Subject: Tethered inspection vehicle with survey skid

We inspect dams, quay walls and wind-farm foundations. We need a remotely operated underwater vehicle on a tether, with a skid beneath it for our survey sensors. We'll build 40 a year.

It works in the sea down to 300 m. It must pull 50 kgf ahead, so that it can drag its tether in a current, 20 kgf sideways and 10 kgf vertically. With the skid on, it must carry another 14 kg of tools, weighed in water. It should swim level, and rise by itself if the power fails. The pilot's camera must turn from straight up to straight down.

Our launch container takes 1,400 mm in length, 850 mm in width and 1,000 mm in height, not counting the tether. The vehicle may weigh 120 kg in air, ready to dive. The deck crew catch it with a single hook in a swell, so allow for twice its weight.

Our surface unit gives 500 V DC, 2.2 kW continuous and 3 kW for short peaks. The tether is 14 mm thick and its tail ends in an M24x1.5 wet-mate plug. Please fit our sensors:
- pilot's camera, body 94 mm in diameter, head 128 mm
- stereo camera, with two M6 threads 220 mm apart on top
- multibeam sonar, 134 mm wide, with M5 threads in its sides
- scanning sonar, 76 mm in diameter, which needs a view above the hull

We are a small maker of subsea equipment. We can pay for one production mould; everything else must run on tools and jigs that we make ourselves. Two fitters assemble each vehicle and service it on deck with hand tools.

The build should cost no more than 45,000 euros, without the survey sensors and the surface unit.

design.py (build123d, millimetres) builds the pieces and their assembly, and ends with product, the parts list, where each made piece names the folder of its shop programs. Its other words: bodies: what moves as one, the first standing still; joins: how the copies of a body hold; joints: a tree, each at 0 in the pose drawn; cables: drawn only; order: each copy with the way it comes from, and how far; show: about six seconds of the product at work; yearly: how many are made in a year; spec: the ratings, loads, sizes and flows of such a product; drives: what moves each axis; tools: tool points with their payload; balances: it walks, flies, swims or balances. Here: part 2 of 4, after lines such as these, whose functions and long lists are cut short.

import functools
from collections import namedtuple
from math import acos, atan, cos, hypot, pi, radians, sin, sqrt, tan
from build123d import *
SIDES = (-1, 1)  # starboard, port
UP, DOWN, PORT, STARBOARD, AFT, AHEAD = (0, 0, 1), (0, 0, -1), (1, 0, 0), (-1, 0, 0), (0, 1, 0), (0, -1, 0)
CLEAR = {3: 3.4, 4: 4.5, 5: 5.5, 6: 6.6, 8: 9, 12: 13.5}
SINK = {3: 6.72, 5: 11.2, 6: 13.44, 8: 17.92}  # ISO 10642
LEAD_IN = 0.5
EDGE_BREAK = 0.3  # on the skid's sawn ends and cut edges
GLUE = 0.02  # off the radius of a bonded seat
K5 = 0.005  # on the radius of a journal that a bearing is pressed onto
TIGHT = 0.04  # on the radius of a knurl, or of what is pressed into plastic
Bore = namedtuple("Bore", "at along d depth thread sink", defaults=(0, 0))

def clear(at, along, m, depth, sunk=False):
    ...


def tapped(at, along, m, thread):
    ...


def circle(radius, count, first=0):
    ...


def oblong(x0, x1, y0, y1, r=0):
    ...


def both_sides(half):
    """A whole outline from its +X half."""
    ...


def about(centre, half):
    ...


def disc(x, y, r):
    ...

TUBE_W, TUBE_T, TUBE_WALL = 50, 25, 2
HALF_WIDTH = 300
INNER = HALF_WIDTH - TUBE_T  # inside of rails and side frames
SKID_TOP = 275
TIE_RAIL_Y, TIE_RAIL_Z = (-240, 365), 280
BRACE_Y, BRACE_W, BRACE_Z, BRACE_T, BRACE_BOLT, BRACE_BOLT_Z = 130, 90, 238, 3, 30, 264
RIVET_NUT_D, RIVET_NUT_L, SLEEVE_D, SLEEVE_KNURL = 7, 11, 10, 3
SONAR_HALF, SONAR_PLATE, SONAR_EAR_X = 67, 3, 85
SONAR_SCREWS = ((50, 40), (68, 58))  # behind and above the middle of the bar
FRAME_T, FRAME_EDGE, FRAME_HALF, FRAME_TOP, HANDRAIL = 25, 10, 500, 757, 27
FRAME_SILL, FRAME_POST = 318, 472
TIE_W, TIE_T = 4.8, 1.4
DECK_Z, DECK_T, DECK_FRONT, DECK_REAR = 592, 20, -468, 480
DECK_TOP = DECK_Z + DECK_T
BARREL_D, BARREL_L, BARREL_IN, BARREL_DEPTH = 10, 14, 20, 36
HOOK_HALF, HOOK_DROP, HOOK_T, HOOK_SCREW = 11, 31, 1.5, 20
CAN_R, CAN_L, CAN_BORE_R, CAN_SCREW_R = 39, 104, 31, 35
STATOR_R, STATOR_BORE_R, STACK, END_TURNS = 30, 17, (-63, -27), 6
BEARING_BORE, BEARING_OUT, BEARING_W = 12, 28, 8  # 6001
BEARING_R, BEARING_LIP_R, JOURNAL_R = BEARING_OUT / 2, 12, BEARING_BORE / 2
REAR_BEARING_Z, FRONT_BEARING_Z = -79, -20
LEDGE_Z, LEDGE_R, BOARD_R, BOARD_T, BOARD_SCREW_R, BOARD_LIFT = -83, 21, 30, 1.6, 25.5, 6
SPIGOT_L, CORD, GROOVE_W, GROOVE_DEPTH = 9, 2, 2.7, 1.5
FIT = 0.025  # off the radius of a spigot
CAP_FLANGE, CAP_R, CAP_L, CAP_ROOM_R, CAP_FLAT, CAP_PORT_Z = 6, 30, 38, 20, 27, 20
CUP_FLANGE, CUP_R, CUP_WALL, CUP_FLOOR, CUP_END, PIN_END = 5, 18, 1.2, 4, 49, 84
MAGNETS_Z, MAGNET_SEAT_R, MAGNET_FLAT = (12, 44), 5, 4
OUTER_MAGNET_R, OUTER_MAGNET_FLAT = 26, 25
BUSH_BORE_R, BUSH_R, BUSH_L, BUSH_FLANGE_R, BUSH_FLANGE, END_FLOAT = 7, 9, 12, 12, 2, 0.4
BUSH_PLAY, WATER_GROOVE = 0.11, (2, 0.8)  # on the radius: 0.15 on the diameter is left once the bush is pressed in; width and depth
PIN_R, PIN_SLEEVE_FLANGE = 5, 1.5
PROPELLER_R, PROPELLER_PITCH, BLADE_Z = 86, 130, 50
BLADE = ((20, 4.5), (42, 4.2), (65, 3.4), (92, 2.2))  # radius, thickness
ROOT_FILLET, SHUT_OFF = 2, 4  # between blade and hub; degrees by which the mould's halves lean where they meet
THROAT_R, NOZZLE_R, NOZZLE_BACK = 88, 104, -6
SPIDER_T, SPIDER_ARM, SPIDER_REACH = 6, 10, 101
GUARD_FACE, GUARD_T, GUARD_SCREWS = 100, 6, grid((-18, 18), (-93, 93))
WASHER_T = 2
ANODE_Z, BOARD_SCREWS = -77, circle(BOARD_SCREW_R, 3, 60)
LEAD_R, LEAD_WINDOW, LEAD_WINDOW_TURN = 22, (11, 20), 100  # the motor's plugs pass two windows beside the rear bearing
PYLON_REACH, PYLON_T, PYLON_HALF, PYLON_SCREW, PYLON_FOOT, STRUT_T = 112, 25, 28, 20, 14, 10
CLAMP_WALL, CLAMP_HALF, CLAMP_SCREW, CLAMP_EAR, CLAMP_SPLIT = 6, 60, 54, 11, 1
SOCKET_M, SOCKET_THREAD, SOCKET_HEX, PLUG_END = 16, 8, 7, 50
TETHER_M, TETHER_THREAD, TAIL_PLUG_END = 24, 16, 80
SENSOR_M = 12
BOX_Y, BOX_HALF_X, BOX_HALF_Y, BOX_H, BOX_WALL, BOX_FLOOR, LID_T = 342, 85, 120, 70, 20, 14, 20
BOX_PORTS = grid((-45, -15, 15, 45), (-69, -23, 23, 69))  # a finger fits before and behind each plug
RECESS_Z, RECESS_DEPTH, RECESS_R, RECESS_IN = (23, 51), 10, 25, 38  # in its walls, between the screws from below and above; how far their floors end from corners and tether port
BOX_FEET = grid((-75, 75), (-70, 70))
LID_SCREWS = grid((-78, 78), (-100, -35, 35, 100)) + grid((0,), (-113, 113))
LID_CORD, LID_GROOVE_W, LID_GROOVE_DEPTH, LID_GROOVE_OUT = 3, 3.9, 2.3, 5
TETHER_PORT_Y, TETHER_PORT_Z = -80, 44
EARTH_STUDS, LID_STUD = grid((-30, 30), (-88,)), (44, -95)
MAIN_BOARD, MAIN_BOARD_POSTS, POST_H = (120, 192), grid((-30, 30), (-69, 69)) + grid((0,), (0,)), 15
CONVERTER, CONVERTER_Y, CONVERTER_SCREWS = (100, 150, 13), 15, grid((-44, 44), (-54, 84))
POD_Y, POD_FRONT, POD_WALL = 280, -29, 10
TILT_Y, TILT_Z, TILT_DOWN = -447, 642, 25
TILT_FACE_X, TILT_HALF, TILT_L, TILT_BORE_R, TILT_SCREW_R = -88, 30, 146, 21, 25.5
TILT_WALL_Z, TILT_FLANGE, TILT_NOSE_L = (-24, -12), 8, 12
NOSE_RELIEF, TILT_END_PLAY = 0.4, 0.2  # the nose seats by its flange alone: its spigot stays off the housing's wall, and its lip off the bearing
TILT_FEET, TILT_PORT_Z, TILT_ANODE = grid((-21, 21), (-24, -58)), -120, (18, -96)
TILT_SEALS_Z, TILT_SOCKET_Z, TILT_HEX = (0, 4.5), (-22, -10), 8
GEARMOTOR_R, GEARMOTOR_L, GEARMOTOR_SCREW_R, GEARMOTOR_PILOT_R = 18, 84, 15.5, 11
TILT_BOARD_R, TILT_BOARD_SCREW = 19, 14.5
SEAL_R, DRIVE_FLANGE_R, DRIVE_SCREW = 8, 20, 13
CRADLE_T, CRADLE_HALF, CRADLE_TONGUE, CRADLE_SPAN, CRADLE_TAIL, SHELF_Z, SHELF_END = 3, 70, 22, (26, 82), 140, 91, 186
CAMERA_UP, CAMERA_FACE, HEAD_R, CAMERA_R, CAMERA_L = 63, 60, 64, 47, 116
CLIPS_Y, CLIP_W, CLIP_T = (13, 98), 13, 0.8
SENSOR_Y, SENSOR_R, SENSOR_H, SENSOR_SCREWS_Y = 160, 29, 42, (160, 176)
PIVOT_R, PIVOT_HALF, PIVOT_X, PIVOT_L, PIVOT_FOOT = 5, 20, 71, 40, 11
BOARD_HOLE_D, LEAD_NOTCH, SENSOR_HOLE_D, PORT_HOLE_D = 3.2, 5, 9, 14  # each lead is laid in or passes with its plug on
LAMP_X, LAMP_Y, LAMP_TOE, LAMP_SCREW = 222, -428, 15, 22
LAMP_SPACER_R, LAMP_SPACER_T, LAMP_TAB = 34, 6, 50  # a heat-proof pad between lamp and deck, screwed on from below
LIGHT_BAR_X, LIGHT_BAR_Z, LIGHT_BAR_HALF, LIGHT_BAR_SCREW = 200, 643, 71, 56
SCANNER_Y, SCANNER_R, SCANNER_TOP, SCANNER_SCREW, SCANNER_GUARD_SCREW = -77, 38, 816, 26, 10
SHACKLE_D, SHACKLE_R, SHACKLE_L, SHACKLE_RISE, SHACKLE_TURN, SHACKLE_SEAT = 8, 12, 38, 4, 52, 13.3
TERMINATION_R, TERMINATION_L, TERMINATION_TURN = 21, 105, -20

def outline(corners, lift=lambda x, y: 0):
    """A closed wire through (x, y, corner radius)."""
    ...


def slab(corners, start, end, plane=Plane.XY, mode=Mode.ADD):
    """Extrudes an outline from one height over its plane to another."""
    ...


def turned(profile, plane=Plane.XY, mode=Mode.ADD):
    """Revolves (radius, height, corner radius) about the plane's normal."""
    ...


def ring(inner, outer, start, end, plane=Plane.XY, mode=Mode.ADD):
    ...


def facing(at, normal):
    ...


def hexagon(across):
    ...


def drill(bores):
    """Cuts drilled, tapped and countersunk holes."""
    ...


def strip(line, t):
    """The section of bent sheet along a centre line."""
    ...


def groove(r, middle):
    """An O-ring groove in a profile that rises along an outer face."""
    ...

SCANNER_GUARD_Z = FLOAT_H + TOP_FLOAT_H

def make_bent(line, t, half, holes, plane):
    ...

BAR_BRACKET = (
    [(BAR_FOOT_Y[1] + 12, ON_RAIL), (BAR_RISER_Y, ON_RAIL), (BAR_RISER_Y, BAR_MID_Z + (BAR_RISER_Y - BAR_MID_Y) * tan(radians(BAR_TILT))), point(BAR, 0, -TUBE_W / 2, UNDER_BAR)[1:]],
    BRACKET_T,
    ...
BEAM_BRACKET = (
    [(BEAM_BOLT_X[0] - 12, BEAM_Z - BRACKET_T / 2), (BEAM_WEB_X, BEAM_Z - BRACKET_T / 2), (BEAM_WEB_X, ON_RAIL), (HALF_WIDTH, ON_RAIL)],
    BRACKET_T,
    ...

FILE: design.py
BRACE_HOLES = [clear((side * (INNER - BRACE_T), y, BRACE_BOLT_Z), (side, 0, 0), 5, BRACE_T) for side in SIDES for y in about(0, BRACE_BOLT)]
BRACE = ([(side * (INNER - BRACE_T / 2), z) for side, z in ((-1, SKID_TOP - 2), (-1, BRACE_Z), (1, BRACE_Z), (1, SKID_TOP - 2))], BRACE_T, BRACE_W / 2, BRACE_HOLES, Plane.XZ)


def make_bar_bracket():
    return make_bent(*BAR_BRACKET)


def make_beam_bracket():
    return make_bent(*BEAM_BRACKET)


def make_skid_brace():
    with BuildPart() as brace:
        add(make_bent(*BRACE))
        chamfer(brace.faces().filter_by(Axis.Y).edges() + brace.edges().filter_by(Axis.Y).group_by(Axis.Z)[-1], EDGE_BREAK)
    return brace.part


CHEEK_Y, CHEEK_H = (30, 84), 72
SONAR_LINE = [(side * (SONAR_HALF + SONAR_PLATE / 2), z) for side, z in ((-1, CHEEK_H), (-1, SONAR_PLATE / 2), (1, SONAR_PLATE / 2), (1, CHEEK_H))]
SONAR_BASE = both_sides([(58, -28, 8), (58, -9, 3), (SONAR_EAR_X + 9, -9, 8), (SONAR_EAR_X + 9, 9, 8), (58, 9, 3), (58, CHEEK_Y[0])])
SONAR_CHEEK_HOLES = [clear((side * (SONAR_HALF + SONAR_PLATE), y, z), (-side, 0, 0), 5, SONAR_PLATE) for side in SIDES for y, z in SONAR_SCREWS]
SONAR_EAR_HOLES = [clear((side * SONAR_EAR_X, 0, SONAR_PLATE), DOWN, 6, SONAR_PLATE) for side in SIDES]


def make_sonar_bracket():
    with BuildPart() as bracket:
        slab(strip(SONAR_LINE, SONAR_PLATE), -CHEEK_Y[1], -CHEEK_Y[0], Plane.XZ)
        slab(SONAR_BASE, 0, SONAR_PLATE)
        drill(SONAR_CHEEK_HOLES + SONAR_EAR_HOLES)
    return bracket.part


# ---- Thruster

CAN_SCREWS = circle(CAN_SCREW_R, 4, 45)
SPIGOT_R = CAN_BORE_R - FIT
CAN_MOUTH = [(CAN_R, LEAD_IN - CAN_L), (CAN_R - LEAD_IN, -CAN_L), (CAN_BORE_R + 0.6, -CAN_L), (CAN_BORE_R, 1.6 - CAN_L), (CAN_BORE_R, LEDGE_Z)]
WALL_Z = REAR_BEARING_Z + BEARING_W
HOUSING = (
    [(CAN_BORE_R + 0.6, 0), (CAN_R - LEAD_IN, 0), (CAN_R, -LEAD_IN)]
    + CAN_MOUTH
    + [(BEARING_LIP_R, LEDGE_Z), (BEARING_LIP_R, REAR_BEARING_Z), (BEARING_R + GLUE, REAR_BEARING_Z), (BEARING_R + GLUE, WALL_Z - LEAD_IN), (BEARING_R + LEAD_IN, WALL_Z)]
    + [(STATOR_R - 1.5, WALL_Z), (STATOR_R - 1.5, STACK[0]), (STATOR_R, STACK[0]), (STATOR_R, FRONT_BEARING_Z - 0.3), (STATOR_R + 0.3, FRONT_BEARING_Z), (CAN_BORE_R, FRONT_BEARING_Z), (CAN_BORE_R, -1.6)]
)
ANODE_HOLE = tapped((CAN_R, 0, ANODE_Z), STARBOARD, 5, 7.5)
LEDGE_HOLES = [tapped((x, y, LEDGE_Z), UP, 3, 7) for x, y in BOARD_SCREWS]
CAN_HOLES = [tapped((x, y, -CAN_L), UP, 4, 12) for x, y in CAN_SCREWS] + LEDGE_HOLES + [ANODE_HOLE]
HOUSING_HOLES = CAN_HOLES + [tapped((x, y, 0), DOWN, 4, 12) for x, y in CAN_SCREWS]
WINDOW = oblong(*about(LEAD_R, LEAD_WINDOW[0] / 2), *about(0, LEAD_WINDOW[1] / 2), LEAD_WINDOW[0] / 2)
WINDOW_PLANES = [Plane.XY.rotated((0, 0, side * LEAD_WINDOW_TURN)) for side in SIDES]


def make_thruster_housing():
    with BuildPart() as housing:
        turned(HOUSING)
        for plane in WINDOW_PLANES:
            slab(WINDOW, LEDGE_Z, WALL_Z, plane, Mode.SUBTRACT)
        drill(HOUSING_HOLES)
    return housing.part


def flange(r, start, end):
    return [(r - LEAD_IN, start), (r, start + LEAD_IN), (r, end - LEAD_IN), (r - LEAD_IN, end)]


def spigot(r, length):
    """Rises from z = 0, with its O-ring groove and lead-in."""
    return [(r, 0), *groove(r, SPIGOT_L / 2), (r, length - 1), (r - 0.4, length)]


def flipped(profile):
    return [(r, -z) for r, z in profile[::-1]]


CAP_FLOOR = 9 - CAP_L
END_CAP = [(0, -CAP_L), (CAP_R, -CAP_L, 6), (CAP_R, -CAP_FLANGE), *flange(CAN_R, -CAP_FLANGE, 0), *spigot(SPIGOT_R, SPIGOT_L), (26, SPIGOT_L), (26, 2), (CAP_ROOM_R, -4), (CAP_ROOM_R, CAP_FLOOR), (0, CAP_FLOOR)]
CAP_FLAT_Z = about(-CAP_PORT_Z, 13)
CAP_SCREW_HOLES = [clear((x, y, -CAP_FLANGE), UP, 4, CAP_FLANGE) for x, y in CAN_SCREWS]
CAP_PORT = tapped((CAP_FLAT, 0, -CAP_PORT_Z), STARBOARD, SOCKET_M, 12)


def make_end_cap():
    with BuildPart() as cap:
        turned(END_CAP)
        slab(oblong(CAP_FLAT, CAN_R, *about(0, CAP_R)), *CAP_FLAT_Z, mode=Mode.SUBTRACT)
        drill(CAP_SCREW_HOLES + [CAP_PORT])
    return cap.part


CARRIER_LIP = FRONT_BEARING_Z + BEARING_W + 0.1
CARRIER = [(BEARING_R + LEAD_IN, FRONT_BEARING_Z), (SPIGOT_R - 0.3, FRONT_BEARING_Z), (SPIGOT_R, FRONT_BEARING_Z + 0.3), (SPIGOT_R, -SPIGOT_L - 0.3), (SPIGOT_R - 0.3, -SPIGOT_L), (BEARING_LIP_R, -SPIGOT_L), (BEARING_LIP_R, CARRIER_LIP), (BEARING_R, CARRIER_LIP), (BEARING_R, FRONT_BEARING_Z + LEAD_IN)]


def make_bearing_carrier():
    with BuildPart() as carrier:
        turned(CARRIER)
    return carrier.part


ROTOR_SEAT_R, COLLAR_R = 7.5, 8.5
MOTOR_SHAFT = (
    [(0, REAR_BEARING_Z), (JOURNAL_R - LEAD_IN, REAR_BEARING_Z), (JOURNAL_R + K5, REAR_BEARING_Z + LEAD_IN), (JOURNAL_R + K5, WALL_Z), (COLLAR_R, WALL_Z), (COLLAR_R, STACK[0])]
    + [(ROTOR_SEAT_R - GLUE, STACK[0]), (ROTOR_SEAT_R - GLUE, FRONT_BEARING_Z - 0.3), (ROTOR_SEAT_R - 0.3, FRONT_BEARING_Z), (JOURNAL_R + K5, FRONT_BEARING_Z), (JOURNAL_R + K5, -11), (JOURNAL_R - 0.2, -10)]
    + [(JOURNAL_R - 0.2, MAGNETS_Z[0]), (MAGNET_SEAT_R - GLUE, MAGNETS_Z[0]), (MAGNET_SEAT_R - GLUE, MAGNETS_Z[1] - LEAD_IN), (MAGNET_SEAT_R - LEAD_IN, MAGNETS_Z[1]), (0, MAGNETS_Z[1])]
)


def make_motor_shaft():
    with BuildPart() as shaft:
        turned(MOTOR_SHAFT)
        slab(oblong(MAGNET_FLAT - GLUE, COLLAR_R, *about(0, COLLAR_R)), *MAGNETS_Z, mode=Mode.SUBTRACT)
    return shaft.part


PIN_TOP = PIN_END - 0.3  # short of its sleeve, which the pin screw clamps
CUP = (
    [(0, CUP_END - CUP_FLOOR), (CUP_R - CUP_WALL, CUP_END - CUP_FLOOR), (CUP_R - CUP_WALL, 1 - SPIGOT_L), (CUP_R - CUP_WALL + 1, -SPIGOT_L)]
    + [*flipped(spigot(SPIGOT_R, SPIGOT_L)), *flange(CAN_R, 0, CUP_FLANGE), (CUP_R, CUP_FLANGE), (CUP_R, CUP_END - 1), (CUP_R - 1, CUP_END)]
    + [(PIN_R, CUP_END), (PIN_R, PIN_TOP - LEAD_IN), (PIN_R - LEAD_IN, PIN_TOP), (0, PIN_TOP)]
)
CUP_HOLES = [clear((x, y, CUP_FLANGE), DOWN, 4, CUP_FLANGE) for x, y in CAN_SCREWS] + [tapped((0, 0, PIN_TOP), DOWN, 6, 12)]


def make_barrier_cup():
    """Closes the housing between the two magnet rings; its pin carries the propeller."""
    with BuildPart() as cup:
        turned(CUP)
        drill(CUP_HOLES)
    return cup.part


SLEEVE_BORE_R, SLEEVE_R, SLEEVE_FACE = PIN_R + FIT, BUSH_BORE_R - BUSH_PLAY, CUP_END + PIN_SLEEVE_FLANGE
PIN_SLEEVE = [(SLEEVE_BORE_R + LEAD_IN, CUP_END), (BUSH_FLANGE_R + LEAD_IN, CUP_END), (BUSH_FLANGE_R + LEAD_IN, SLEEVE_FACE), (SLEEVE_R, SLEEVE_FACE), (SLEEVE_R, PIN_END - LEAD_IN), (SLEEVE_R - LEAD_IN, PIN_END), (SLEEVE_BORE_R, PIN_END), (SLEEVE_BORE_R, CUP_END + LEAD_IN)]


def make_pin_sleeve():
    """The bushes run on it and against its flange; it is changed without opening the motor."""
    with BuildPart() as sleeve:
        turned(PIN_SLEEVE)
    return sleeve.part


HUB_Z = (SLEEVE_FACE + END_FLOAT + BUSH_FLANGE, PIN_END - END_FLOAT - BUSH_FLANGE)
HUB_R, HUB_WALL, HUB_DRAFT = OUTER_MAGNET_R + 3.6, 4, tan(radians(0.6))
ROOT_R, SHUT_OFF_LEAN = HUB_R - 2, tan(radians(SHUT_OFF))
BLADE_TURNS, BETWEEN_BLADES = (0, 120, 240), Plane.XY.rotated((0, 0, 60))


def blade_half(radius):
    return 6 + 0.45 * radius


def blade_section(radius, thickness, under):
    """A lens that climbs by the pitch; or all that lies under its middle line."""
    slope = PROPELLER_PITCH / (2 * pi * radius)
    y, t, edge = blade_half(radius) + 2, thickness / 2 * hypot(1, slope), 0.55 * hypot(1, slope)
    plane = Plane.YZ.offset(radius)
    if under:
        foot = y + BLADE_Z * SHUT_OFF_LEAN
        return plane * outline([(-foot, 0), (foot, 0), (y, BLADE_Z + y * slope), (-y, BLADE_Z - y * slope)])
    faces = [Edge.make_three_point_arc((s * y, BLADE_Z + s * (y * slope + edge)), (0, BLADE_Z + s * t), (-s * y, BLADE_Z - s * (y * slope - edge))) for s in SIDES]
    ends = [Edge.make_line(a @ 1, b @ 0) for a, b in zip(faces, faces[::-1])]
    return plane * Wire([faces[0], ends[0], faces[1], ends[1]])


def cut_to_plan():
    """A blade's leading and trailing edge lean as the mould's shut-offs do."""
    plan = outline([(r, s * blade_half(r)) for r, s in ((BUSH_R, -1), (NOZZLE_R, -1), (NOZZLE_R, 1), (BUSH_R, 1))])
    extrude(Face(plan.offset_2d(BLADE_Z * SHUT_OFF_LEAN, Kind.INTERSECTION)), amount=PIN_END, taper=SHUT_OFF, mode=Mode.INTERSECT)


def under_blades(inner):
    """The room below each blade, from a radius outward."""
    with BuildPart() as room:
        add(Solid.make_loft([blade_section(*row, True) for row in BLADE]))
        turned([(inner, 2), (inner, PIN_END), (PROPELLER_R, PIN_END), (PROPELLER_R + SHUT_OFF_LEAN * PIN_END, 2)], BETWEEN_BLADES, Mode.INTERSECT)
        cut_to_plan()
    return [room.part.rotate(Axis.Z, turn) for turn in BLADE_TURNS]


def root_edges(part, side):
    """Where the blades' lower or upper faces meet the hub."""
    return [e for e in part.edges().filter_by(GeomType.BSPLINE) if e.length > HUB_R and hypot((e @ 0.5).X, (e @ 0.5).Y) < HUB_R and 0 < side * ((e @ 0.5).Z - BLADE_Z) < HUB_WALL]


def make_blade():
    """With the strip of the hub that it stands on, which is drafted downward."""
    low, high = MAGNETS_Z[0], BLADE_Z + 18
    with BuildPart() as blade:
        add(Solid.make_loft([blade_section(*row, False) for row in BLADE]))
        ring(ROOT_R, PROPELLER_R, low, PIN_END, BETWEEN_BLADES, Mode.INTERSECT)
        turned([(ROOT_R - 0.5, low), (ROOT_R + 0.7, low), (ROOT_R + 0.7 + HUB_DRAFT * (high - low), high), (ROOT_R - 0.5, high)], BETWEEN_BLADES)
        cut_to_plan()
        fillet(root_edges(blade, -1), ROOT_FILLET)
    return blade.part


def make_propeller():
    """Its hub is drafted upward, but downward where it lies under a blade."""
    low, step, top = *MAGNETS_Z, HUB_Z[1]
    seat, room, roof = OUTER_MAGNET_R + 0.05, OUTER_MAGNET_FLAT + 0.05, top - HUB_WALL
    draft = (step - low) * HUB_DRAFT
    with BuildPart() as propeller:
        turned([(BUSH_R, HUB_Z[0]), (BUSH_R, top), (HUB_R - HUB_DRAFT * (top - low), top, 7), (HUB_R, low), (seat + draft + 0.3, low), (seat + draft, low + 1), (seat, step), (room, step), (room - 0.4, roof, 3), (BUSH_FLANGE_R + 1, roof, 2), (BUSH_FLANGE_R + 0.6, HUB_Z[0])], BETWEEN_BLADES)
        slab([(room + draft, low), (seat + 1, low), (seat + 1, step), (room, step)], -9, 9, Plane.XZ.rotated((0, 0, 180)))
        add(under_blades(ROOT_R), mode=Mode.SUBTRACT)
        add([make_blade().rotate(Axis.Z, turn) for turn in BLADE_TURNS])
        fillet(root_edges(propeller, 1), ROOT_FILLET)
    return propeller.part


SPIDER_TOP = CUP_FLANGE + SPIDER_T
NOZZLE = [(THROAT_R + 9, NOZZLE_BACK, 2.5), (NOZZLE_R, NOZZLE_BACK, 3), (NOZZLE_R, 24, 200), (NOZZLE_R - 4, PIN_END, 1), (THROAT_R + 1.5, PIN_END, 1), (THROAT_R, PIN_END - 16, 100), (THROAT_R, 18, 50)]
ARM_SLOT = oblong(THROAT_R - 12, SPIDER_REACH + 0.1, *about(0, SPIDER_ARM / 2 + 0.1), SPIDER_ARM / 2)
ARM_SCREWS = circle(SPIDER_REACH - SPIDER_ARM / 2, 4)
NOZZLE_HOLES = [Bore((x, y, PIN_END), DOWN, 2.8, 12) for x, y in GUARD_SCREWS] + [Bore((x, y, SPIDER_TOP), UP, 2.8, 12) for x, y in ARM_SCREWS]


def quartered(corners):
    """The outline in each of four turns."""
    return [[(c[0] * a - c[1] * b, c[0] * b + c[1] * a, *c[2:]) for c in corners] for a, b in ((1, 0), (0, 1), (-1, 0), (0, -1))]


def make_nozzle():
    with BuildPart() as nozzle:
        turned(NOZZLE)
        for slot in quartered(ARM_SLOT):
            slab(slot, NOZZLE_BACK, SPIDER_TOP, mode=Mode.SUBTRACT)
        drill(NOZZLE_HOLES)
    return nozzle.part


SPIDER = sum(quartered([(36, -SPIDER_ARM / 2, 6), (SPIDER_REACH, -SPIDER_ARM / 2, 4.9), (SPIDER_REACH, SPIDER_ARM / 2, 4.9), (36, SPIDER_ARM / 2, 6), (32, 32, 10)]), [])
NOZZLE_SCREW_HOLES = [clear((x, y, SPIDER_TOP), DOWN, 4, SPIDER_T) for x, y in CAN_SCREWS]
ARM_HOLES = [Bore((x, y, CUP_FLANGE), UP, 3.9, SPIDER_T + 1) for x, y in ARM_SCREWS]
SPIDER_BORE_R = CUP_R + 0.15


def make_nozzle_spider():
    with BuildPart() as spider:
        slab(SPIDER, CUP_FLANGE, SPIDER_TOP)
        ring(0, SPIDER_BORE_R, CUP_FLANGE, SPIDER_TOP, mode=Mode.SUBTRACT)
        drill(NOZZLE_SCREW_HOLES + ARM_HOLES)
    return spider.part


GUARD_HOLES = [Bore((x, y, PIN_END + GUARD_T), DOWN, 3.9, GUARD_T) for x, y in GUARD_SCREWS]
GUARD_SEAT = GUARD_FACE - 6


def make_propeller_guard():
    """Steadies the pin from the nozzle's mouth, and takes the propeller's push through the washer."""
    foot_x, foot_y = GUARD_SCREWS[-1]
    half = [(foot_x + 6, -foot_y - 6, 5), (foot_x + 6, 6 - foot_y, 5), (4, 6 - foot_y, 8)]
    with BuildPart() as guard:
        slab(both_sides(half + [(x, -y, r) for x, y, r in half[::-1]]), PIN_END, PIN_END + GUARD_T)
        turned([(0, PIN_END), (25, PIN_END), (25, GUARD_FACE, 3), (18, GUARD_FACE), (18, GUARD_FACE - 2), (13, GUARD_FACE - 2), (13, GUARD_FACE), (7, GUARD_FACE), (7, GUARD_SEAT), (0, GUARD_SEAT)])
        ring(0, 12.3, PIN_END, PIN_END + WASHER_T, mode=Mode.SUBTRACT)
        drill(GUARD_HOLES + [clear((0, 0, GUARD_SEAT), DOWN, 6, GUARD_SEAT - PIN_END)])
    return guard.part


CLAMP_R, CLAMP_WRAP = CAN_R + CLAMP_WALL, (28, 72)  # its outside is round between these angles from the split


def clamp_quarter(end):
    """From the split over an ear, and round the can to an angle."""
    a, b = radians(CLAMP_WRAP[0]), radians(end)
    reach = CLAMP_R / cos((b - a) / 2)
    ear = [(CLAMP_HALF, CLAMP_SPLIT, 1), (CLAMP_HALF, CLAMP_EAR, 1), ((CLAMP_R - CLAMP_EAR * sin(a)) / cos(a), CLAMP_EAR, 4.5)]
    return ear + [(reach * cos((a + b) / 2), reach * sin((a + b) / 2), CLAMP_R)]


# The strut stands edge-on to the flow and its foot lies outside the nozzle's throat: the clamp shuts 15% of the passage
FOOT_TOP = PYLON_REACH - PYLON_FOOT
STRUT_ROOT = (CLAMP_R - STRUT_T / 2 * cos(radians(CLAMP_WRAP[1]))) / sin(radians(CLAMP_WRAP[1]))
PYLON = both_sides(clamp_quarter(CLAMP_WRAP[1]) + [(STRUT_T / 2, STRUT_ROOT, 6), (STRUT_T / 2, FOOT_TOP, 6), (PYLON_HALF, FOOT_TOP, 3), (PYLON_HALF, PYLON_REACH, 1)])
PYLON_CAP = [(x, -y, r) for x, y, r in both_sides(clamp_quarter(90))]
PYLON_ANODE_HOLE = tapped((STRUT_T / 2, FOOT_TOP - 15, 0), STARBOARD, 5, STRUT_T + 2)
PYLON_HOLES = [tapped((side * PYLON_SCREW, PYLON_REACH, 0), AHEAD, 6, PYLON_FOOT + 2) for side in SIDES] + [tapped((side * CLAMP_SCREW, CLAMP_SPLIT, 0), AFT, 5, CLAMP_EAR + 1) for side in SIDES] + [PYLON_ANODE_HOLE]
CLAMP_HOLES = [clear((side * CLAMP_SCREW, -CLAMP_EAR, 0), AFT, 5, CLAMP_EAR) for side in SIDES]


def make_saddle(corners, holes):
    """One half of the split clamp that holds a thruster or the navigation pod."""
    with BuildPart() as saddle:
        slab(corners, -PYLON_T / 2, PYLON_T / 2)
        Cylinder(CAN_R, PYLON_T, mode=Mode.SUBTRACT)
        drill(holes)
    return saddle.part


def make_pylon():
    return make_saddle(PYLON, PYLON_HOLES)


def make_pylon_cap():
    return make_saddle(PYLON_CAP, CLAMP_HOLES)


def make_board(size, screws, ways):
    """size: a radius, or width and length. ways: the holes and notches for leads."""
    with BuildPart() as board:
        with BuildSketch():
            Rectangle(*size) if isinstance(size, tuple) else Circle(size)
            with Locations(*screws):
                Circle(BOARD_HOLE_D / 2, mode=Mode.SUBTRACT)
        extrude(amount=BOARD_T)
        for corners in ways:
            slab(corners, 0, BOARD_T, mode=Mode.SUBTRACT)
    return board.part


LEAD_HOLES = circle(LEAD_R, 2, 90)
LEAD_NOTCHES = [oblong(*about(0, LEAD_NOTCH / 2), *about(side * BOARD_R, BOARD_R - LEAD_R + LEAD_NOTCH / 2), LEAD_NOTCH / 2) for side in SIDES]
DRIVER_BOARD = (BOARD_R, BOARD_SCREWS, LEAD_NOTCHES)


def make_driver_board():
    return make_board(*DRIVER_BOARD)


# ---- Navigation pod and junction box

POD_CAN = [(0, POD_FRONT), (CAN_R, POD_FRONT, 4), *CAN_MOUTH, (LEDGE_R, LEDGE_Z), (LEDGE_R, POD_FRONT - POD_WALL), (0, POD_FRONT - POD_WALL)]
POD_HOLES = CAN_HOLES + [tapped((0, 0, POD_FRONT), DOWN, SENSOR_M, POD_WALL + 3)]


def make_pod_can():
    with BuildPart() as can:
        turned(POD_CAN)
        drill(POD_HOLES)
    return can.part


NAVIGATION_BOARD = (BOARD_R, BOARD_SCREWS, [disc(0, 0, SENSOR_HOLE_D / 2)])


def make_navigation_board():
    return make_board(*NAVIGATION_BOARD)


def box_room(out=0):
    return oblong(*about(0, BOX_HALF_X - BOX_WALL + out), *about(0, BOX_HALF_Y - BOX_WALL + out), 12 + out)


BOX_OUTLINE = oblong(*about(0, BOX_HALF_X), *about(0, BOX_HALF_Y), 12)
RECESS_X, RECESS_Y = (half + RECESS_R - RECESS_DEPTH for half in (BOX_HALF_X, BOX_HALF_Y))
BOX_RECESSES = [  # the centres of their round ends: starboard, aft, port
    ((-RECESS_X, TETHER_PORT_Y + RECESS_IN), (-RECESS_X, BOX_HALF_Y - RECESS_IN)),
    ((RECESS_IN - BOX_HALF_X, RECESS_Y), (BOX_HALF_X - RECESS_IN, RECESS_Y)),
    ((RECESS_X, BOX_HALF_Y - RECESS_IN), (RECESS_X, RECESS_IN - BOX_HALF_Y)),
]
PORT_HOLES = [tapped((x, y, 0), UP, SOCKET_M, BOX_FLOOR + 3) for x, y in BOX_PORTS]
TETHER_PORT = tapped((-BOX_HALF_X, TETHER_PORT_Y, TETHER_PORT_Z), PORT, TETHER_M, BOX_WALL + 4)
BOX_ANODE_HOLE = tapped((0, -BOX_HALF_Y, BOX_H / 2), AFT, 5, 7.5)
POST_HOLES = [tapped((x, y, BOX_FLOOR), DOWN, 3, 7) for x, y in MAIN_BOARD_POSTS]
EARTH_HOLES = [tapped((x, y, BOX_FLOOR), DOWN, 4, 7) for x, y in EARTH_STUDS]  # each on a pad that is masked from the anodising
BOX_HOLES = PORT_HOLES + POST_HOLES + EARTH_HOLES + [TETHER_PORT, BOX_ANODE_HOLE] + [tapped((x, y, 0), UP, 6, 16) for x, y in BOX_FEET] + [tapped((x, y, BOX_H), DOWN, 5, 13) for x, y in LID_SCREWS]


def make_junction_box():
    with BuildPart() as box:
        slab(BOX_OUTLINE, 0, BOX_H)
        slab(box_room(LID_GROOVE_OUT + LID_GROOVE_W / 2), BOX_H - LID_GROOVE_DEPTH, BOX_H, mode=Mode.SUBTRACT)
        slab(box_room(LID_GROOVE_OUT - LID_GROOVE_W / 2), BOX_FLOOR, BOX_H)
        slab(box_room(), BOX_FLOOR, BOX_H, mode=Mode.SUBTRACT)
        with BuildSketch(Plane.XY.offset(RECESS_Z[0])):
            for start, end in BOX_RECESSES:
                SlotCenterPoint((Vector(start) + Vector(end)) / 2, end, 2 * RECESS_R)
        extrude(amount=RECESS_Z[1] - RECESS_Z[0], mode=Mode.SUBTRACT)
        drill(BOX_HOLES)
    return box.part


LID_SCREW_HOLES = [clear((x, y, LID_T), DOWN, 5, LID_T) for x, y in LID_SCREWS]
CONVERTER_HOLES = [tapped((x, y, 0), UP, 4, 8.5) for x, y in CONVERTER_SCREWS]
LID_EARTH_HOLE = tapped((*LID_STUD, 0), UP, 4, 7)  # on a masked pad; so is the converter's base


def make_junction_lid():
    with BuildPart() as lid:
        slab(BOX_OUTLINE, 0, LID_T)
        drill(LID_SCREW_HOLES + CONVERTER_HOLES + [LID_EARTH_HOLE])
    return lid.part


DISTRIBUTION_BOARD = (MAIN_BOARD, MAIN_BOARD_POSTS, [disc(x, y, PORT_HOLE_D / 2) for x, y in BOX_PORTS])


def make_distribution_board():
    return make_board(*DISTRIBUTION_BOARD)


# ---- Camera tilt: the drive lies along Z, its shaft toward +Z

TILT_SCREWS = circle(TILT_SCREW_R, 4, 45)
TILT_OUTLINE = oblong(*about(0, TILT_HALF), *about(0, TILT_HALF), 4)
GEARMOTOR_HOLES = [clear((x, y, TILT_WALL_Z[1]), DOWN, 3, TILT_WALL_Z[1] - TILT_WALL_Z[0], True) for x, y in circle(GEARMOTOR_SCREW_R, 4)]
TILT_PORT = tapped((TILT_HALF, 0, TILT_PORT_Z), STARBOARD, SOCKET_M, 14)
TILT_ANODE_HOLE = tapped((TILT_HALF, *TILT_ANODE), STARBOARD, 5, 7.5)
TILT_HOLES = [tapped((x, y, z), along, 4, 10) for z, along in ((0, DOWN), (-TILT_L, UP)) for x, y in TILT_SCREWS] + [tapped((x, -TILT_HALF, z), AFT, 5, 11.5) for x, z in TILT_FEET] + GEARMOTOR_HOLES + [TILT_PORT, TILT_ANODE_HOLE]


def make_tilt_housing():
    r = TILT_BORE_R
    with BuildPart() as housing:
        slab(TILT_OUTLINE, -TILT_L, 0)
        turned([(0, 0), (r + 0.6, 0), (r, -1), (r, TILT_WALL_Z[1]), (GEARMOTOR_PILOT_R, TILT_WALL_Z[1]), (GEARMOTOR_PILOT_R, TILT_WALL_Z[0]), (r, TILT_WALL_Z[0]), (r, 1 - TILT_L), (r + 0.6, -TILT_L), (0, -TILT_L)], mode=Mode.SUBTRACT)
        drill(TILT_HOLES)
    return housing.part


TILT_SHOULDER = BEARING_W - TILT_NOSE_L
NOSE_SPIGOT_L, NOSE_LIP = TILT_NOSE_L - NOSE_RELIEF, TILT_SHOULDER + TILT_END_PLAY
TILT_NOSE = (
    [(BEARING_R + LEAD_IN, -NOSE_SPIGOT_L), *flipped(spigot(TILT_BORE_R - FIT, NOSE_SPIGOT_L)), *flange(TILT_HALF, 0, TILT_FLANGE), (SEAL_R + 0.5, TILT_FLANGE), (SEAL_R, TILT_FLANGE - 1.2)]
    + [(SEAL_R, NOSE_LIP + 0.5), (BEARING_LIP_R, NOSE_LIP + 0.5), (BEARING_LIP_R, NOSE_LIP), (BEARING_R, NOSE_LIP), (BEARING_R, LEAD_IN - NOSE_SPIGOT_L)]
)
TILT_NOSE_HOLES = [clear((x, y, TILT_FLANGE), DOWN, 4, TILT_FLANGE) for x, y in TILT_SCREWS]


def make_tilt_nose():
    with BuildPart() as nose:
        turned(TILT_NOSE)
        drill(TILT_NOSE_HOLES)
    return nose.part


TILT_BOARD_SCREWS = circle(TILT_BOARD_SCREW, 2, 90)
TILT_CAP = [(0, -TILT_FLANGE), *flange(TILT_HALF, -TILT_FLANGE, 0), *spigot(TILT_BORE_R - FIT, SPIGOT_L), (11, SPIGOT_L), (11, SPIGOT_L - 4), (0, SPIGOT_L - 4)]
TILT_CAP_SCREW_HOLES = [clear((x, y, -TILT_FLANGE), UP, 4, TILT_FLANGE) for x, y in TILT_SCREWS]
TILT_BOARD_HOLES = [tapped((x, y, SPIGOT_L), DOWN, 3, 7) for x, y in TILT_BOARD_SCREWS]


def make_tilt_cap():
    with BuildPart() as cap:
        turned(TILT_CAP)
        drill(TILT_CAP_SCREW_HOLES + TILT_BOARD_HOLES)
    return cap.part


TILT_BOARD = (TILT_BOARD_R, TILT_BOARD_SCREWS, [])


def make_tilt_board():
    return make_board(*TILT_BOARD)


ARM_Z = -CRADLE_HALF - TILT_FACE_X
TILT_SHAFT_END = ARM_Z + CRADLE_T - 0.2
CLIP_GROOVE = (5.75, 1.1)  # DIN 471 12
TILT_JOURNAL_R, HEX_PLAY = JOURNAL_R + K5, 0.05
TILT_SHAFT_PROFILE = (
    [(0, TILT_SOCKET_Z[0]), (JOURNAL_R - LEAD_IN, TILT_SOCKET_Z[0]), (TILT_JOURNAL_R, TILT_SOCKET_Z[0] + LEAD_IN), (TILT_JOURNAL_R, -TILT_NOSE_L - CLIP_GROOVE[1])]
    + [(CLIP_GROOVE[0], -TILT_NOSE_L - CLIP_GROOVE[1]), (CLIP_GROOVE[0], -TILT_NOSE_L), (TILT_JOURNAL_R, -TILT_NOSE_L), (TILT_JOURNAL_R, TILT_SHOULDER)]
    + [(SEAL_R - 0.35, TILT_SHOULDER), (SEAL_R - 0.04, TILT_SHOULDER + 0.8), *(p for z in TILT_SEALS_Z for p in groove(SEAL_R - 0.04, z)), (SEAL_R - 0.04, TILT_FLANGE + 1)]
    + [*flange(DRIVE_FLANGE_R, TILT_FLANGE + 1, ARM_Z), (PIVOT_R, ARM_Z), (PIVOT_R, TILT_SHAFT_END - 0.3), (PIVOT_R - 0.3, TILT_SHAFT_END), (0, TILT_SHAFT_END)]
)
SOCKET_PILOT = Bore((0, 0, TILT_SOCKET_Z[0]), UP, TILT_HEX + 0.2, 14)
TILT_SHAFT_HOLES = [tapped((side * DRIVE_SCREW, 0, ARM_Z), DOWN, 5, ARM_Z - TILT_FLANGE + 1) for side in SIDES]


def make_tilt_shaft():
    """The gearmotor's hexagon drives its socket; its flange is screwed to the cradle."""
    with BuildPart() as shaft:
        turned(TILT_SHAFT_PROFILE)
        slab(hexagon(TILT_HEX + HEX_PLAY), *TILT_SOCKET_Z, mode=Mode.SUBTRACT)
        drill([SOCKET_PILOT] + TILT_SHAFT_HOLES)
    return shaft.part


PLATFORM_Z = CAMERA_UP - CAMERA_R - CRADLE_T / 2
ARM_LOW, ARM_HIGH, ARM_FRONT = -15, 8, -22
CRADLE_LINE = [(side * (CRADLE_HALF - CRADLE_T / 2), z) for side, z in ((-1, ARM_LOW), (-1, PLATFORM_Z), (1, PLATFORM_Z), (1, ARM_LOW))]
TONGUE_LINE = [(4, PLATFORM_Z), (CRADLE_TAIL + CRADLE_T / 2, PLATFORM_Z), (CRADLE_TAIL + CRADLE_T / 2, SHELF_Z - CRADLE_T / 2), (SHELF_END, SHELF_Z - CRADLE_T / 2)]
ARM = [(CRADLE_SPAN[0], ARM_LOW), (CRADLE_SPAN[0], ARM_HIGH), (ARM_FRONT, ARM_HIGH, 9), (ARM_FRONT, ARM_LOW, 12)]
SHELF_HOLES = [clear((0, y, SHELF_Z - CRADLE_T), UP, 4, CRADLE_T) for y in SENSOR_SCREWS_Y]

ARM_HOLES_YR = [(0, PIVOT_R + 0.15)] + [(side * DRIVE_SCREW, CLEAR[5] / 2) for side in SIDES]  # in the port arm, the small ones let the key through


def make_camera_cradle():
    with BuildPart() as cradle:
        slab(strip(CRADLE_LINE, CRADLE_T), -CRADLE_SPAN[1], -CRADLE_SPAN[0], Plane.XZ)
        slab(strip(TONGUE_LINE, CRADLE_T), -CRADLE_TONGUE, CRADLE_TONGUE, Plane.YZ)
        for side in SIDES:
            slab(ARM, *about(side * (CRADLE_HALF - CRADLE_T / 2), CRADLE_T / 2), Plane.YZ)
        for y, r in ARM_HOLES_YR:
            ring(0, r, -CRADLE_HALF, CRADLE_HALF, facing((0, y, 0), PORT), Mode.SUBTRACT)
        drill(SHELF_HOLES)
    return cradle.part


PIVOT_OUTLINE = [(-PIVOT_HALF, DECK_TOP - TILT_Z), (PIVOT_HALF, DECK_TOP - TILT_Z), (PIVOT_HALF, 14, 10), (-PIVOT_HALF, 14, 10)]
PIVOT_BOSS = 6
PIVOT_HOLES = [tapped((PIVOT_L - 14, side * PIVOT_FOOT, DECK_TOP - TILT_Z), UP, 5, 16) for side in SIDES]


def make_pivot_block():
    with BuildPart() as block:
        slab(PIVOT_OUTLINE, 0, PIVOT_L, Plane.YZ)
        turned([(0, 0), (0, -PIVOT_BOSS), (PIVOT_R - LEAD_IN, -PIVOT_BOSS), (PIVOT_R, LEAD_IN - PIVOT_BOSS), (PIVOT_R, 0)], Plane.YZ)
        drill(PIVOT_HOLES)
    return block.part


# ---- Bought parts

HEADS = {  # head diameter, height and key of each size
    "ISO4762": {4: (7, 4, 3), 5: (8.5, 5, 4), 6: (10, 6, 5), 8: (13, 8, 6)},
    "ISO7380": {3: (5.7, 1.65, 2), 4: (7.6, 2.2, 2.5), 5: (9.5, 2.75, 3), 6: (10.5, 3.3, 4)},
    "ISO10642": {3: (SINK[3], 1.86, 2), 5: (SINK[5], 3.1, 3), 6: (SINK[6], 3.72, 4), 8: (SINK[8], 4.96, 5)},
    "ISO4017": {6: (10, 4, 0)},
}
NUTS = {6: (10, 5.2, 7), 12: (18, 10.8, 14.4)}  # across flats, metal, overall
WASHERS = {5: (5.3, 10, 1), 6: (6.4, 12, 1.6), 8: (8.4, 16, 1.6), 12: (13, 24, 2.5)}  # ISO 7089


@functools.cache
def make_screw(standard, m, length):
    d, h, key = HEADS[standard][m]
    r, top = m / 2, 0 if standard == "ISO10642" else h
    head = {
        "ISO4762": [(r, 0), (d / 2, 0), (d / 2, 0.9 * h), (0.45 * d, h)],
        "ISO7380": [(r, 0), (d / 2, 0), (d / 2, 0.15 * h), (0.4 * d, 0.65 * h), (0.22 * d, h)],
        "ISO10642": [(r, -h), (d / 2, 0)],
        "ISO4017": [(r, h)],
    }[standard]
    with BuildPart() as screw:
        turned([(0, -length), (0.8 * r, -length), (r, 0.2 * r - length), *head, (0, top)])
        if key:
            slab(hexagon(key), top - 0.55 * h, top, mode=Mode.SUBTRACT)
        else:
            slab(hexagon(d), 0, h)
    return screw.part


def make_tapping_screw():
    with BuildPart() as screw:
        turned([(0, -16), (0.35, -16), (1.75, -13.2), (1.75, 0), (3.3, 0), (3.3, 1.6), (2.25, 2.9), (0, 2.9)])
        for x, y in ((1.8, 0.4), (0.4, 1.8)):
            slab(oblong(-x, x, -y, y), 1.4, 3, mode=Mode.SUBTRACT)
    return screw.part


@functools.cache
def make_nut(m, locking=True):
    across, metal, overall = NUTS[m]
    with BuildPart() as nut:
        slab(hexagon(across), 0, metal)
        if locking:
            ring(0, 0.46 * across, 0, overall)
        ring(0, m / 2, 0, overall, mode=Mode.SUBTRACT)
    return nut.part


def make_round(*profile):
    with BuildPart() as part:
        turned(list(profile))
    return part.part


def make_ring(inner, outer, start, end):
    return make_round(*oblong(inner, outer, start, end))


def make_washer(m):
    bore, outside, t = WASHERS[m]
    return make_ring(bore / 2, outside / 2, 0, t)


def make_sleeve(across):
    """Pressed in through one wall of the tube until it meets the other; its knurl then lies in the first."""
    r, length = SLEEVE_D / 2, across - TUBE_WALL
    return make_round((3.2, -length), (r - LEAD_IN, -length), (r - 0.05, LEAD_IN - length), (r - 0.05, -SLEEVE_KNURL), (r + TIGHT, -SLEEVE_KNURL), (r + TIGHT, 0), (3.2, 0))


def make_o_ring(bore):
    with BuildPart() as seal:
        Torus((bore + CORD) / 2, CORD / 2)
    return seal.part


def make_lid_seal():
    path = outline(box_room(LID_GROOVE_OUT))
    with BuildPart() as seal:
        with BuildSketch(facing(path @ 0, path % 0)):
            Circle(LID_CORD / 2)
        sweep(path=path)
    return seal.part


def make_barrel_nut():
    """Its thread lies along Z, its length along X; the slot in its end shows the way of the thread."""
    with BuildPart() as nut:
        ring(0, BARREL_D / 2, -BARREL_L / 2, BARREL_L / 2, Plane.YZ)
        Cylinder(3, 2 * BARREL_D, mode=Mode.SUBTRACT)
        slab(oblong(BARREL_L / 2 - 1.5, BARREL_L, -0.6, 0.6), -BARREL_D, BARREL_D, mode=Mode.SUBTRACT)
    return nut.part


def make_circlip():
    with BuildPart() as clip:
        ring(CLIP_GROOVE[0], 7.6, 0, 1)
        slab(oblong(6, 9, -3.2, 3.2, 1), 0, 1)
        slab(oblong(0, 10, -0.5, 0.5), 0, 1, mode=Mode.SUBTRACT)
    return clip.part


HOOK_HOLE = Bore((HOOK_SCREW, 0, -HOOK_T), UP, 3.9, HOOK_T + 1)


def make_lead_hook():
    x, low = HOOK_HALF + HOOK_T / 2, -HOOK_DROP - HOOK_T / 2
    return make_bent([(HOOK_SCREW + 6, -HOOK_T / 2), (x, -HOOK_T / 2), (x, low), (-x, low), (-x, 0)], HOOK_T, 5, [HOOK_HOLE], Plane.XZ)


TAG_T, TAG_END = 0.8, -14


def make_earth_tag():
    with BuildPart() as tag:
        slab(oblong(TAG_END, 4, -4, 4, 3.9), 0, TAG_T)
        slab(oblong(TAG_END, -7, -2, 2), 0, 4)
        ring(0, 2.15, 0, TAG_T, mode=Mode.SUBTRACT)
    return tag.part


def make_stator():
    r, ends = STATOR_R - GLUE, (STACK[0] - END_TURNS, STACK[1] + END_TURNS)
    with BuildPart() as stator:
        ring(STATOR_BORE_R, r, *STACK)
        turned(oblong(STATOR_BORE_R + 1, STATOR_R - 2.5, *ends, 2))
        with Locations((0, 0, sum(STACK) / 2)), PolarLocations(STATOR_BORE_R, 12):
            Box(1.6, 2, STACK[1] - STACK[0], mode=Mode.SUBTRACT)
    return stator.part


def make_inner_magnets():
    with BuildPart() as magnets:
        ring(MAGNET_SEAT_R, CUP_R - CUP_WALL - 0.8, *MAGNETS_Z)
        slab(oblong(MAGNET_FLAT, JOURNAL_R, -4, 4), *MAGNETS_Z)
    return magnets.part


def make_outer_magnets():
    with BuildPart() as magnets:
        ring(CUP_R + 1, OUTER_MAGNET_R, *MAGNETS_Z)
        slab(oblong(-HUB_R, -OUTER_MAGNET_FLAT, -HUB_R, HUB_R), *MAGNETS_Z, mode=Mode.SUBTRACT)
    return magnets.part


def make_socket(m=SOCKET_M, thread=SOCKET_THREAD):
    r = m / 2
    with BuildPart() as socket:
        slab(hexagon(m + 6), 0, SOCKET_HEX)
        ring(0, r, -thread, SOCKET_HEX + 12)
        slab(oblong(r - 1, r + 1, -1, 1), SOCKET_HEX + 2, SOCKET_HEX + 12, mode=Mode.SUBTRACT)
    return socket.part


def make_plug(m=SOCKET_M, end=PLUG_END):
    r = m / 2
    with BuildPart() as plug:
        turned([(r, SOCKET_HEX), (r + 3, SOCKET_HEX, 1), (r + 3, 0.64 * end, 1), (r + 1, 0.64 * end), (0.7 * r, end), (0, end), (0, SOCKET_HEX + 12), (r, SOCKET_HEX + 12)])
        slab(oblong(r - 0.9, r + 1, -0.9, 0.9), SOCKET_HEX + 2, SOCKET_HEX + 12)
    return plug.part


def make_pressure_sensor():
    with BuildPart() as sensor:
        slab(hexagon(19), 0, 9)
        ring(0, SENSOR_M / 2, -POD_WALL, 0)
        ring(0, 3, 6, 9, mode=Mode.SUBTRACT)
    return sensor.part


def spacer_threads(h):
    """The ends of its stud, and of its tapped hole."""
    return ((0, 0, 0), (0, 0, -6)), ((0, 0, h), (0, 0, max(h - 7, 1)))


def make_spacer(h):
    stud, hole = spacer_threads(h)
    with BuildPart() as spacer:
        slab(hexagon(5.5), 0, h)
        ring(0, 1.5, stud[1][2], 0)
        ring(0, 1.5, hole[1][2], h, mode=Mode.SUBTRACT)
    return spacer.part


def make_converter():
    with BuildPart() as converter:
        slab(oblong(*about(0, CONVERTER[0] / 2), *about(CONVERTER_Y, CONVERTER[1] / 2), 3), -CONVERTER[2], 0)
        drill([clear((x, y, 0), DOWN, 4, CONVERTER[2]) for x, y in CONVERTER_SCREWS])
    return converter.part


def sockets(bores):
    """Cuts the tapped holes of a bought unit."""
    for b in bores:
        ring(0, b.d / 2, 0, b.thread, facing(b.at, b.along), Mode.SUBTRACT)


GEARMOTOR_THREADS = [tapped((x, y, TILT_WALL_Z[0]), DOWN, 3, 10) for x, y in circle(GEARMOTOR_SCREW_R, 4)]


def make_gearmotor():
    face = TILT_WALL_Z[0]
    with BuildPart() as motor:
        turned([(4.05, face + 1.5), (GEARMOTOR_PILOT_R - FIT, face + 1.5), (GEARMOTOR_PILOT_R - FIT, face), (GEARMOTOR_R, face), (GEARMOTOR_R, face - 44), (GEARMOTOR_R - 2, face - 44), (GEARMOTOR_R - 2, face - GEARMOTOR_L + 9), (12, face - GEARMOTOR_L + 9), (12, face - GEARMOTOR_L), (0, face - GEARMOTOR_L), (0, face - 12), (4.05, face - 12)])
        sockets(GEARMOTOR_THREADS)
    return motor.part


def make_gearmotor_output():
    with BuildPart() as output:
        ring(0, 4, TILT_WALL_Z[0] - 12, TILT_SOCKET_Z[0])
        slab(hexagon(TILT_HEX), TILT_SOCKET_Z[0] - 0.3, TILT_SOCKET_Z[1] - 0.5)
    return output.part


CAMERA_AXIS = facing((0, 0, CAMERA_UP), AHEAD)
CAMERA_PLUG = (32, CAMERA_L + 30, CAMERA_UP)


def make_camera():
    port = HEAD_R - 7
    with BuildPart() as camera:
        turned([(0, -CAMERA_L), (CAMERA_R, -CAMERA_L, 5), (CAMERA_R, 0), (HEAD_R, 0, 6), (HEAD_R, CAMERA_FACE, 4), (port, CAMERA_FACE), (port, CAMERA_FACE - 8), (0, CAMERA_FACE - 8)], CAMERA_AXIS)
        turned([(0, 0), (6, 0), (8, 12), (8, 30), (0, 30)], facing(CAMERA_PLUG, AHEAD))
    return camera.part


def make_camera_port():
    r, z = HEAD_R - 7, CAMERA_FACE - 2
    with BuildPart() as port:
        turned([(0, z - 6), (r, z - 6), (r, z + 1), (r - 3, z + 1), (r - 3, z), (22, z), (20, z - 2), (11, z - 2), (10, z - 3), (0, z - 3)], CAMERA_AXIS)
    return port.part


def clip_outline(out):
    """Round the camera, and tangent from it to the edges of the cradle's tongue."""
    x, drop, r = CRADLE_TONGUE + out, CAMERA_R + CRADLE_T + out, CAMERA_R + out
    wrap = pi / 2 + atan(drop / x) - acos(r / hypot(x, drop))
    return both_sides([(x, CAMERA_UP - drop), (r * tan(wrap / 2), CAMERA_UP + r, r)])


def make_camera_clip():
    top = CAMERA_UP + CAMERA_R
    with BuildPart() as clip:
        slab(clip_outline(CLIP_T), -CLIP_W / 2, CLIP_W / 2, Plane.XZ)
        slab(oblong(-13, 13, top - 2, top + 9, 3), -CLIP_W / 2, CLIP_W / 2, Plane.XZ)
        ring(0, 3.5, 12, 20, facing((0, 0, top + 4.5), PORT))
        slab(clip_outline(0), -CLIP_W, CLIP_W, Plane.XZ, Mode.SUBTRACT)
    return clip.part


SENSOR_THREADS = [tapped((0, y, SHELF_Z), UP, 4, 9) for y in SENSOR_SCREWS_Y]
SENSOR_PLUG = (-42, SENSOR_Y - 4, SHELF_Z - 10)


def make_motion_sensor():
    with BuildPart() as sensor:
        turned([(0, 0), (SENSOR_R, 0, 3), (SENSOR_R, SENSOR_H, 8), (0, SENSOR_H)], Plane((0, SENSOR_Y, SHELF_Z)))
        sockets(SENSOR_THREADS)
    return sensor.part


def make_sensor_connector():
    x, y, z = SENSOR_PLUG
    with BuildPart() as block:
        slab(oblong(x - 13, 3 - SENSOR_R, *about(y, 17), 2), z, z + 46)
        ring(0, SENSOR_R, z, z + 46, Plane((0, SENSOR_Y, 0)), Mode.SUBTRACT)
        slab(oblong(*about(x, 0.7), *about(y, 17)), z, z + 46, mode=Mode.SUBTRACT)
        slab(oblong(*about(x, 2), *about(y, 15)), z, z + 44)
    return block.part


LAMP_R, LAMP_L, GLOBE_R = 38, 60, 33
LAMP_THREADS = [tapped((side * LAMP_SCREW, 0, -LAMP_SPACER_T), DOWN, 5, 12) for side in SIDES]
LAMP_PLUG = (0, LAMP_R + 16, -16)
LAMP_RING = facing((0, -GLOBE_R - 2, -102), AHEAD)


def make_lamp_body():
    with BuildPart() as lamp:
        turned([(0, -LAMP_SPACER_T), (LAMP_SPACER_R, -LAMP_SPACER_T), (LAMP_SPACER_R, -28), (LAMP_R + 3, -32), (LAMP_R + 3, -LAMP_L, 2), (0, -LAMP_L)])
        ring(0, 7, 0, 24, facing(LAMP_PLUG, AHEAD))
        sockets(LAMP_THREADS)
    return lamp.part


def make_lamp_globe():
    return make_round((0, -LAMP_L), (GLOBE_R, -LAMP_L), (GLOBE_R, -LAMP_L - 74, 26), (0, -LAMP_L - 74))


def make_lamp_band():
    return make_ring(LAMP_R + 3, LAMP_R + 4, 4 - LAMP_L, 14 - LAMP_L)


def make_lamp_clamp():
    with BuildPart() as clamp:
        ring(LAMP_SPACER_R, LAMP_SPACER_R + 1.5, -23, -9)
        slab(oblong(-20, 20, -LAMP_R - 2, 0), -23, -9, mode=Mode.INTERSECT)
        slab(oblong(-7, 7, -LAMP_SPACER_R - 6, -LAMP_SPACER_R - 0.5, 1), -21, -11)
    return clamp.part


def make_lamp_ring():
    with BuildPart() as guard:
        turned(oblong(22, 29, 0, 11, 2), LAMP_RING)
        slab(oblong(-5, 5, -LAMP_R - 7, -LAMP_R - 4), LAMP_RING.origin.Z + 26, 16 - LAMP_L)
    return guard.part


LIGHT_BAR_HOLES = [clear((side * LIGHT_BAR_SCREW, -12, 0), AFT, 5, 12) for side in SIDES]
LIGHT_LENS = oblong(-49, 49, -13, 6, 3)
LIGHT_BAR_PLUG = (0, -9, -26)


def make_light_bar():
    with BuildPart() as bar:
        slab(oblong(*about(0, LIGHT_BAR_HALF), -19, 19, 15), 0, 20, Plane.XZ)
        fillet(bar.faces().sort_by(Axis.Y)[0].edges(), 11)
        slab(LIGHT_LENS, 14, 20, Plane.XZ, Mode.SUBTRACT)
        ring(0, 5, 0, 10, facing(LIGHT_BAR_PLUG, UP))
        for hole in LIGHT_BAR_HOLES:
            ring(0, 4.8, 0, 8, facing(hole.at, AHEAD), Mode.SUBTRACT)
        drill(LIGHT_BAR_HOLES)
    return bar.part


def make_light_lens():
    with BuildPart() as lens:
        slab(LIGHT_LENS, 14, 21, Plane.XZ)
        fillet(lens.faces().sort_by(Axis.Y)[0].edges(), 2.5)
    return lens.part


SCANNER_THREADS = [tapped((side * SCANNER_SCREW, 0, 0), UP, 5, 12) for side in SIDES] + [tapped((0, side * SCANNER_R, SCANNER_GUARD_Z + SCANNER_GUARD_SCREW), (0, -side, 0), 4, 9) for side in SIDES]


def make_scanner():
    with BuildPart() as scanner:
        turned([(0, -DECK_T), (7, -DECK_T), (9, 0), (SCANNER_R, 0, 1), (SCANNER_R, SCANNER_TOP - DECK_TOP, 5), (0, SCANNER_TOP - DECK_TOP)])
        sockets(SCANNER_THREADS)
    return scanner.part


SHACKLE_EYE = facing((SHACKLE_L, 0, 0), AFT)
SHACKLE_OUT = SHACKLE_R + SHACKLE_D / 2
SHACKLE_THREAD = [(SHACKLE_L, y, 0) for y in (SHACKLE_D - SHACKLE_OUT, -SHACKLE_OUT)]


def make_shackle():
    """Its crown lies at the origin, its legs along X."""
    with BuildPart() as bow:
        with BuildLine():
            Line((SHACKLE_L - 5, -SHACKLE_R), (SHACKLE_R, -SHACKLE_R))
            ThreePointArc((SHACKLE_R, -SHACKLE_R), (0, 0), (SHACKLE_R, SHACKLE_R))
            Line((SHACKLE_R, SHACKLE_R), (SHACKLE_L - 5, SHACKLE_R))
        with BuildSketch(facing((SHACKLE_L - 5, -SHACKLE_R, 0), PORT)):
            Circle(SHACKLE_D / 2)
        sweep()
        for side in SIDES:
            ring(4, 9, *about(side * SHACKLE_R, SHACKLE_D / 2 + 0.2), SHACKLE_EYE)
    return bow.part


def make_shackle_pin():
    with BuildPart() as pin:
        turned([(0, -SHACKLE_OUT - 2), (4, -SHACKLE_OUT - 2), (4, SHACKLE_OUT + 0.2), (7, SHACKLE_OUT + 0.2), (7, SHACKLE_OUT + 9, 3), (0, SHACKLE_OUT + 9)], SHACKLE_EYE)
    return pin.part


def make_termination():
    """Its eye lies at the origin, the tether leaves along X."""
    r, end = TERMINATION_R, TERMINATION_L
    with BuildPart() as termination:
        turned([(0, 24), (r + 3, 24, 3), (r + 3, 50, 2), (r - 1, 54), (r - 1, end - 14), (r, end - 14), (r, end - 4, 2), (11, end), (0, end)], Plane.YZ)
        slab([(-10, -10, 9), (26, -r), (26, r), (-10, 10, 9)], -7, 7, Plane.XZ)
        ring(0, 4.25, -8, 8, Plane.XZ, Mode.SUBTRACT)
    return termination.part


TETHER_PLUG_R, TETHER_PLUG_L = 16, 90


def make_tether_plug():
    """The tether enters at the origin, along Z."""
    r, end = TETHER_PLUG_R, TETHER_PLUG_L
    return make_round((0, 0), (9, 0), (r - 3, 35), (r - 3, end - 30), (r, end - 30, 1), (r, end, 1), (r - 4, end), (r - 4, end - 14), (0, end - 14))


def make_cable_tie(radii, width, height):
    """Drawn tight round a section in XZ, with its head at the upper -X corner."""
    corners = [(x * width / 2, z * height / 2, r) for (x, z), r in zip(((-1, -1), (1, -1), (1, 1), (-1, 1)), radii)]
    with BuildPart() as tie:
        slab([(x + TIE_T * (1 if x > 0 else -1), z + TIE_T * (1 if z > 0 else -1), r + TIE_T) for x, z, r in corners], -TIE_W / 2, TIE_W / 2, Plane.XZ)
        slab(oblong(-width / 2 - 6, -width / 2, height / 2 - 13, height / 2 - 5), -4, 4, Plane.XZ)
        slab(corners, -TIE_W, TIE_W, Plane.XZ, Mode.SUBTRACT)
    return tie.part


def make_lashing(corners, head):
    """A cable tie round any section in XZ, with its head on one of the corners."""
    x, z, _ = corners[head]
    with BuildPart() as tie:
        extrude(Plane.XZ * Face(outline(corners).offset_2d(TIE_T)), amount=TIE_W / 2, both=True)
        slab(oblong(*sorted((x, x + 6 * x / abs(x))), z - 16, z - 8), -4, 4, Plane.XZ)
        slab(corners, -TIE_W, TIE_W, Plane.XZ, Mode.SUBTRACT)
    return tie.part


TIE_RAIL_X, (TIE_RAIL_LOW, TIE_RAIL_HIGH) = HALF_WIDTH + TUBE_T, about(TIE_RAIL_Z, TUBE_W / 2)
RAIL_LASHING = [(INNER, SKID_TOP - TUBE_W, 1), (HALF_WIDTH, SKID_TOP - TUBE_W, 1), (TIE_RAIL_X, TIE_RAIL_LOW, 1), (TIE_RAIL_X, TIE_RAIL_HIGH, 1), (HALF_WIDTH - 8, FRAME_SILL, FRAME_EDGE), (INNER, FRAME_SILL, FRAME_EDGE)]
SENSOR_LOW, SENSOR_TOP, SENSOR_SIDE = SENSOR_PLUG[2], SHELF_Z + SENSOR_H, SENSOR_PLUG[0] - 13
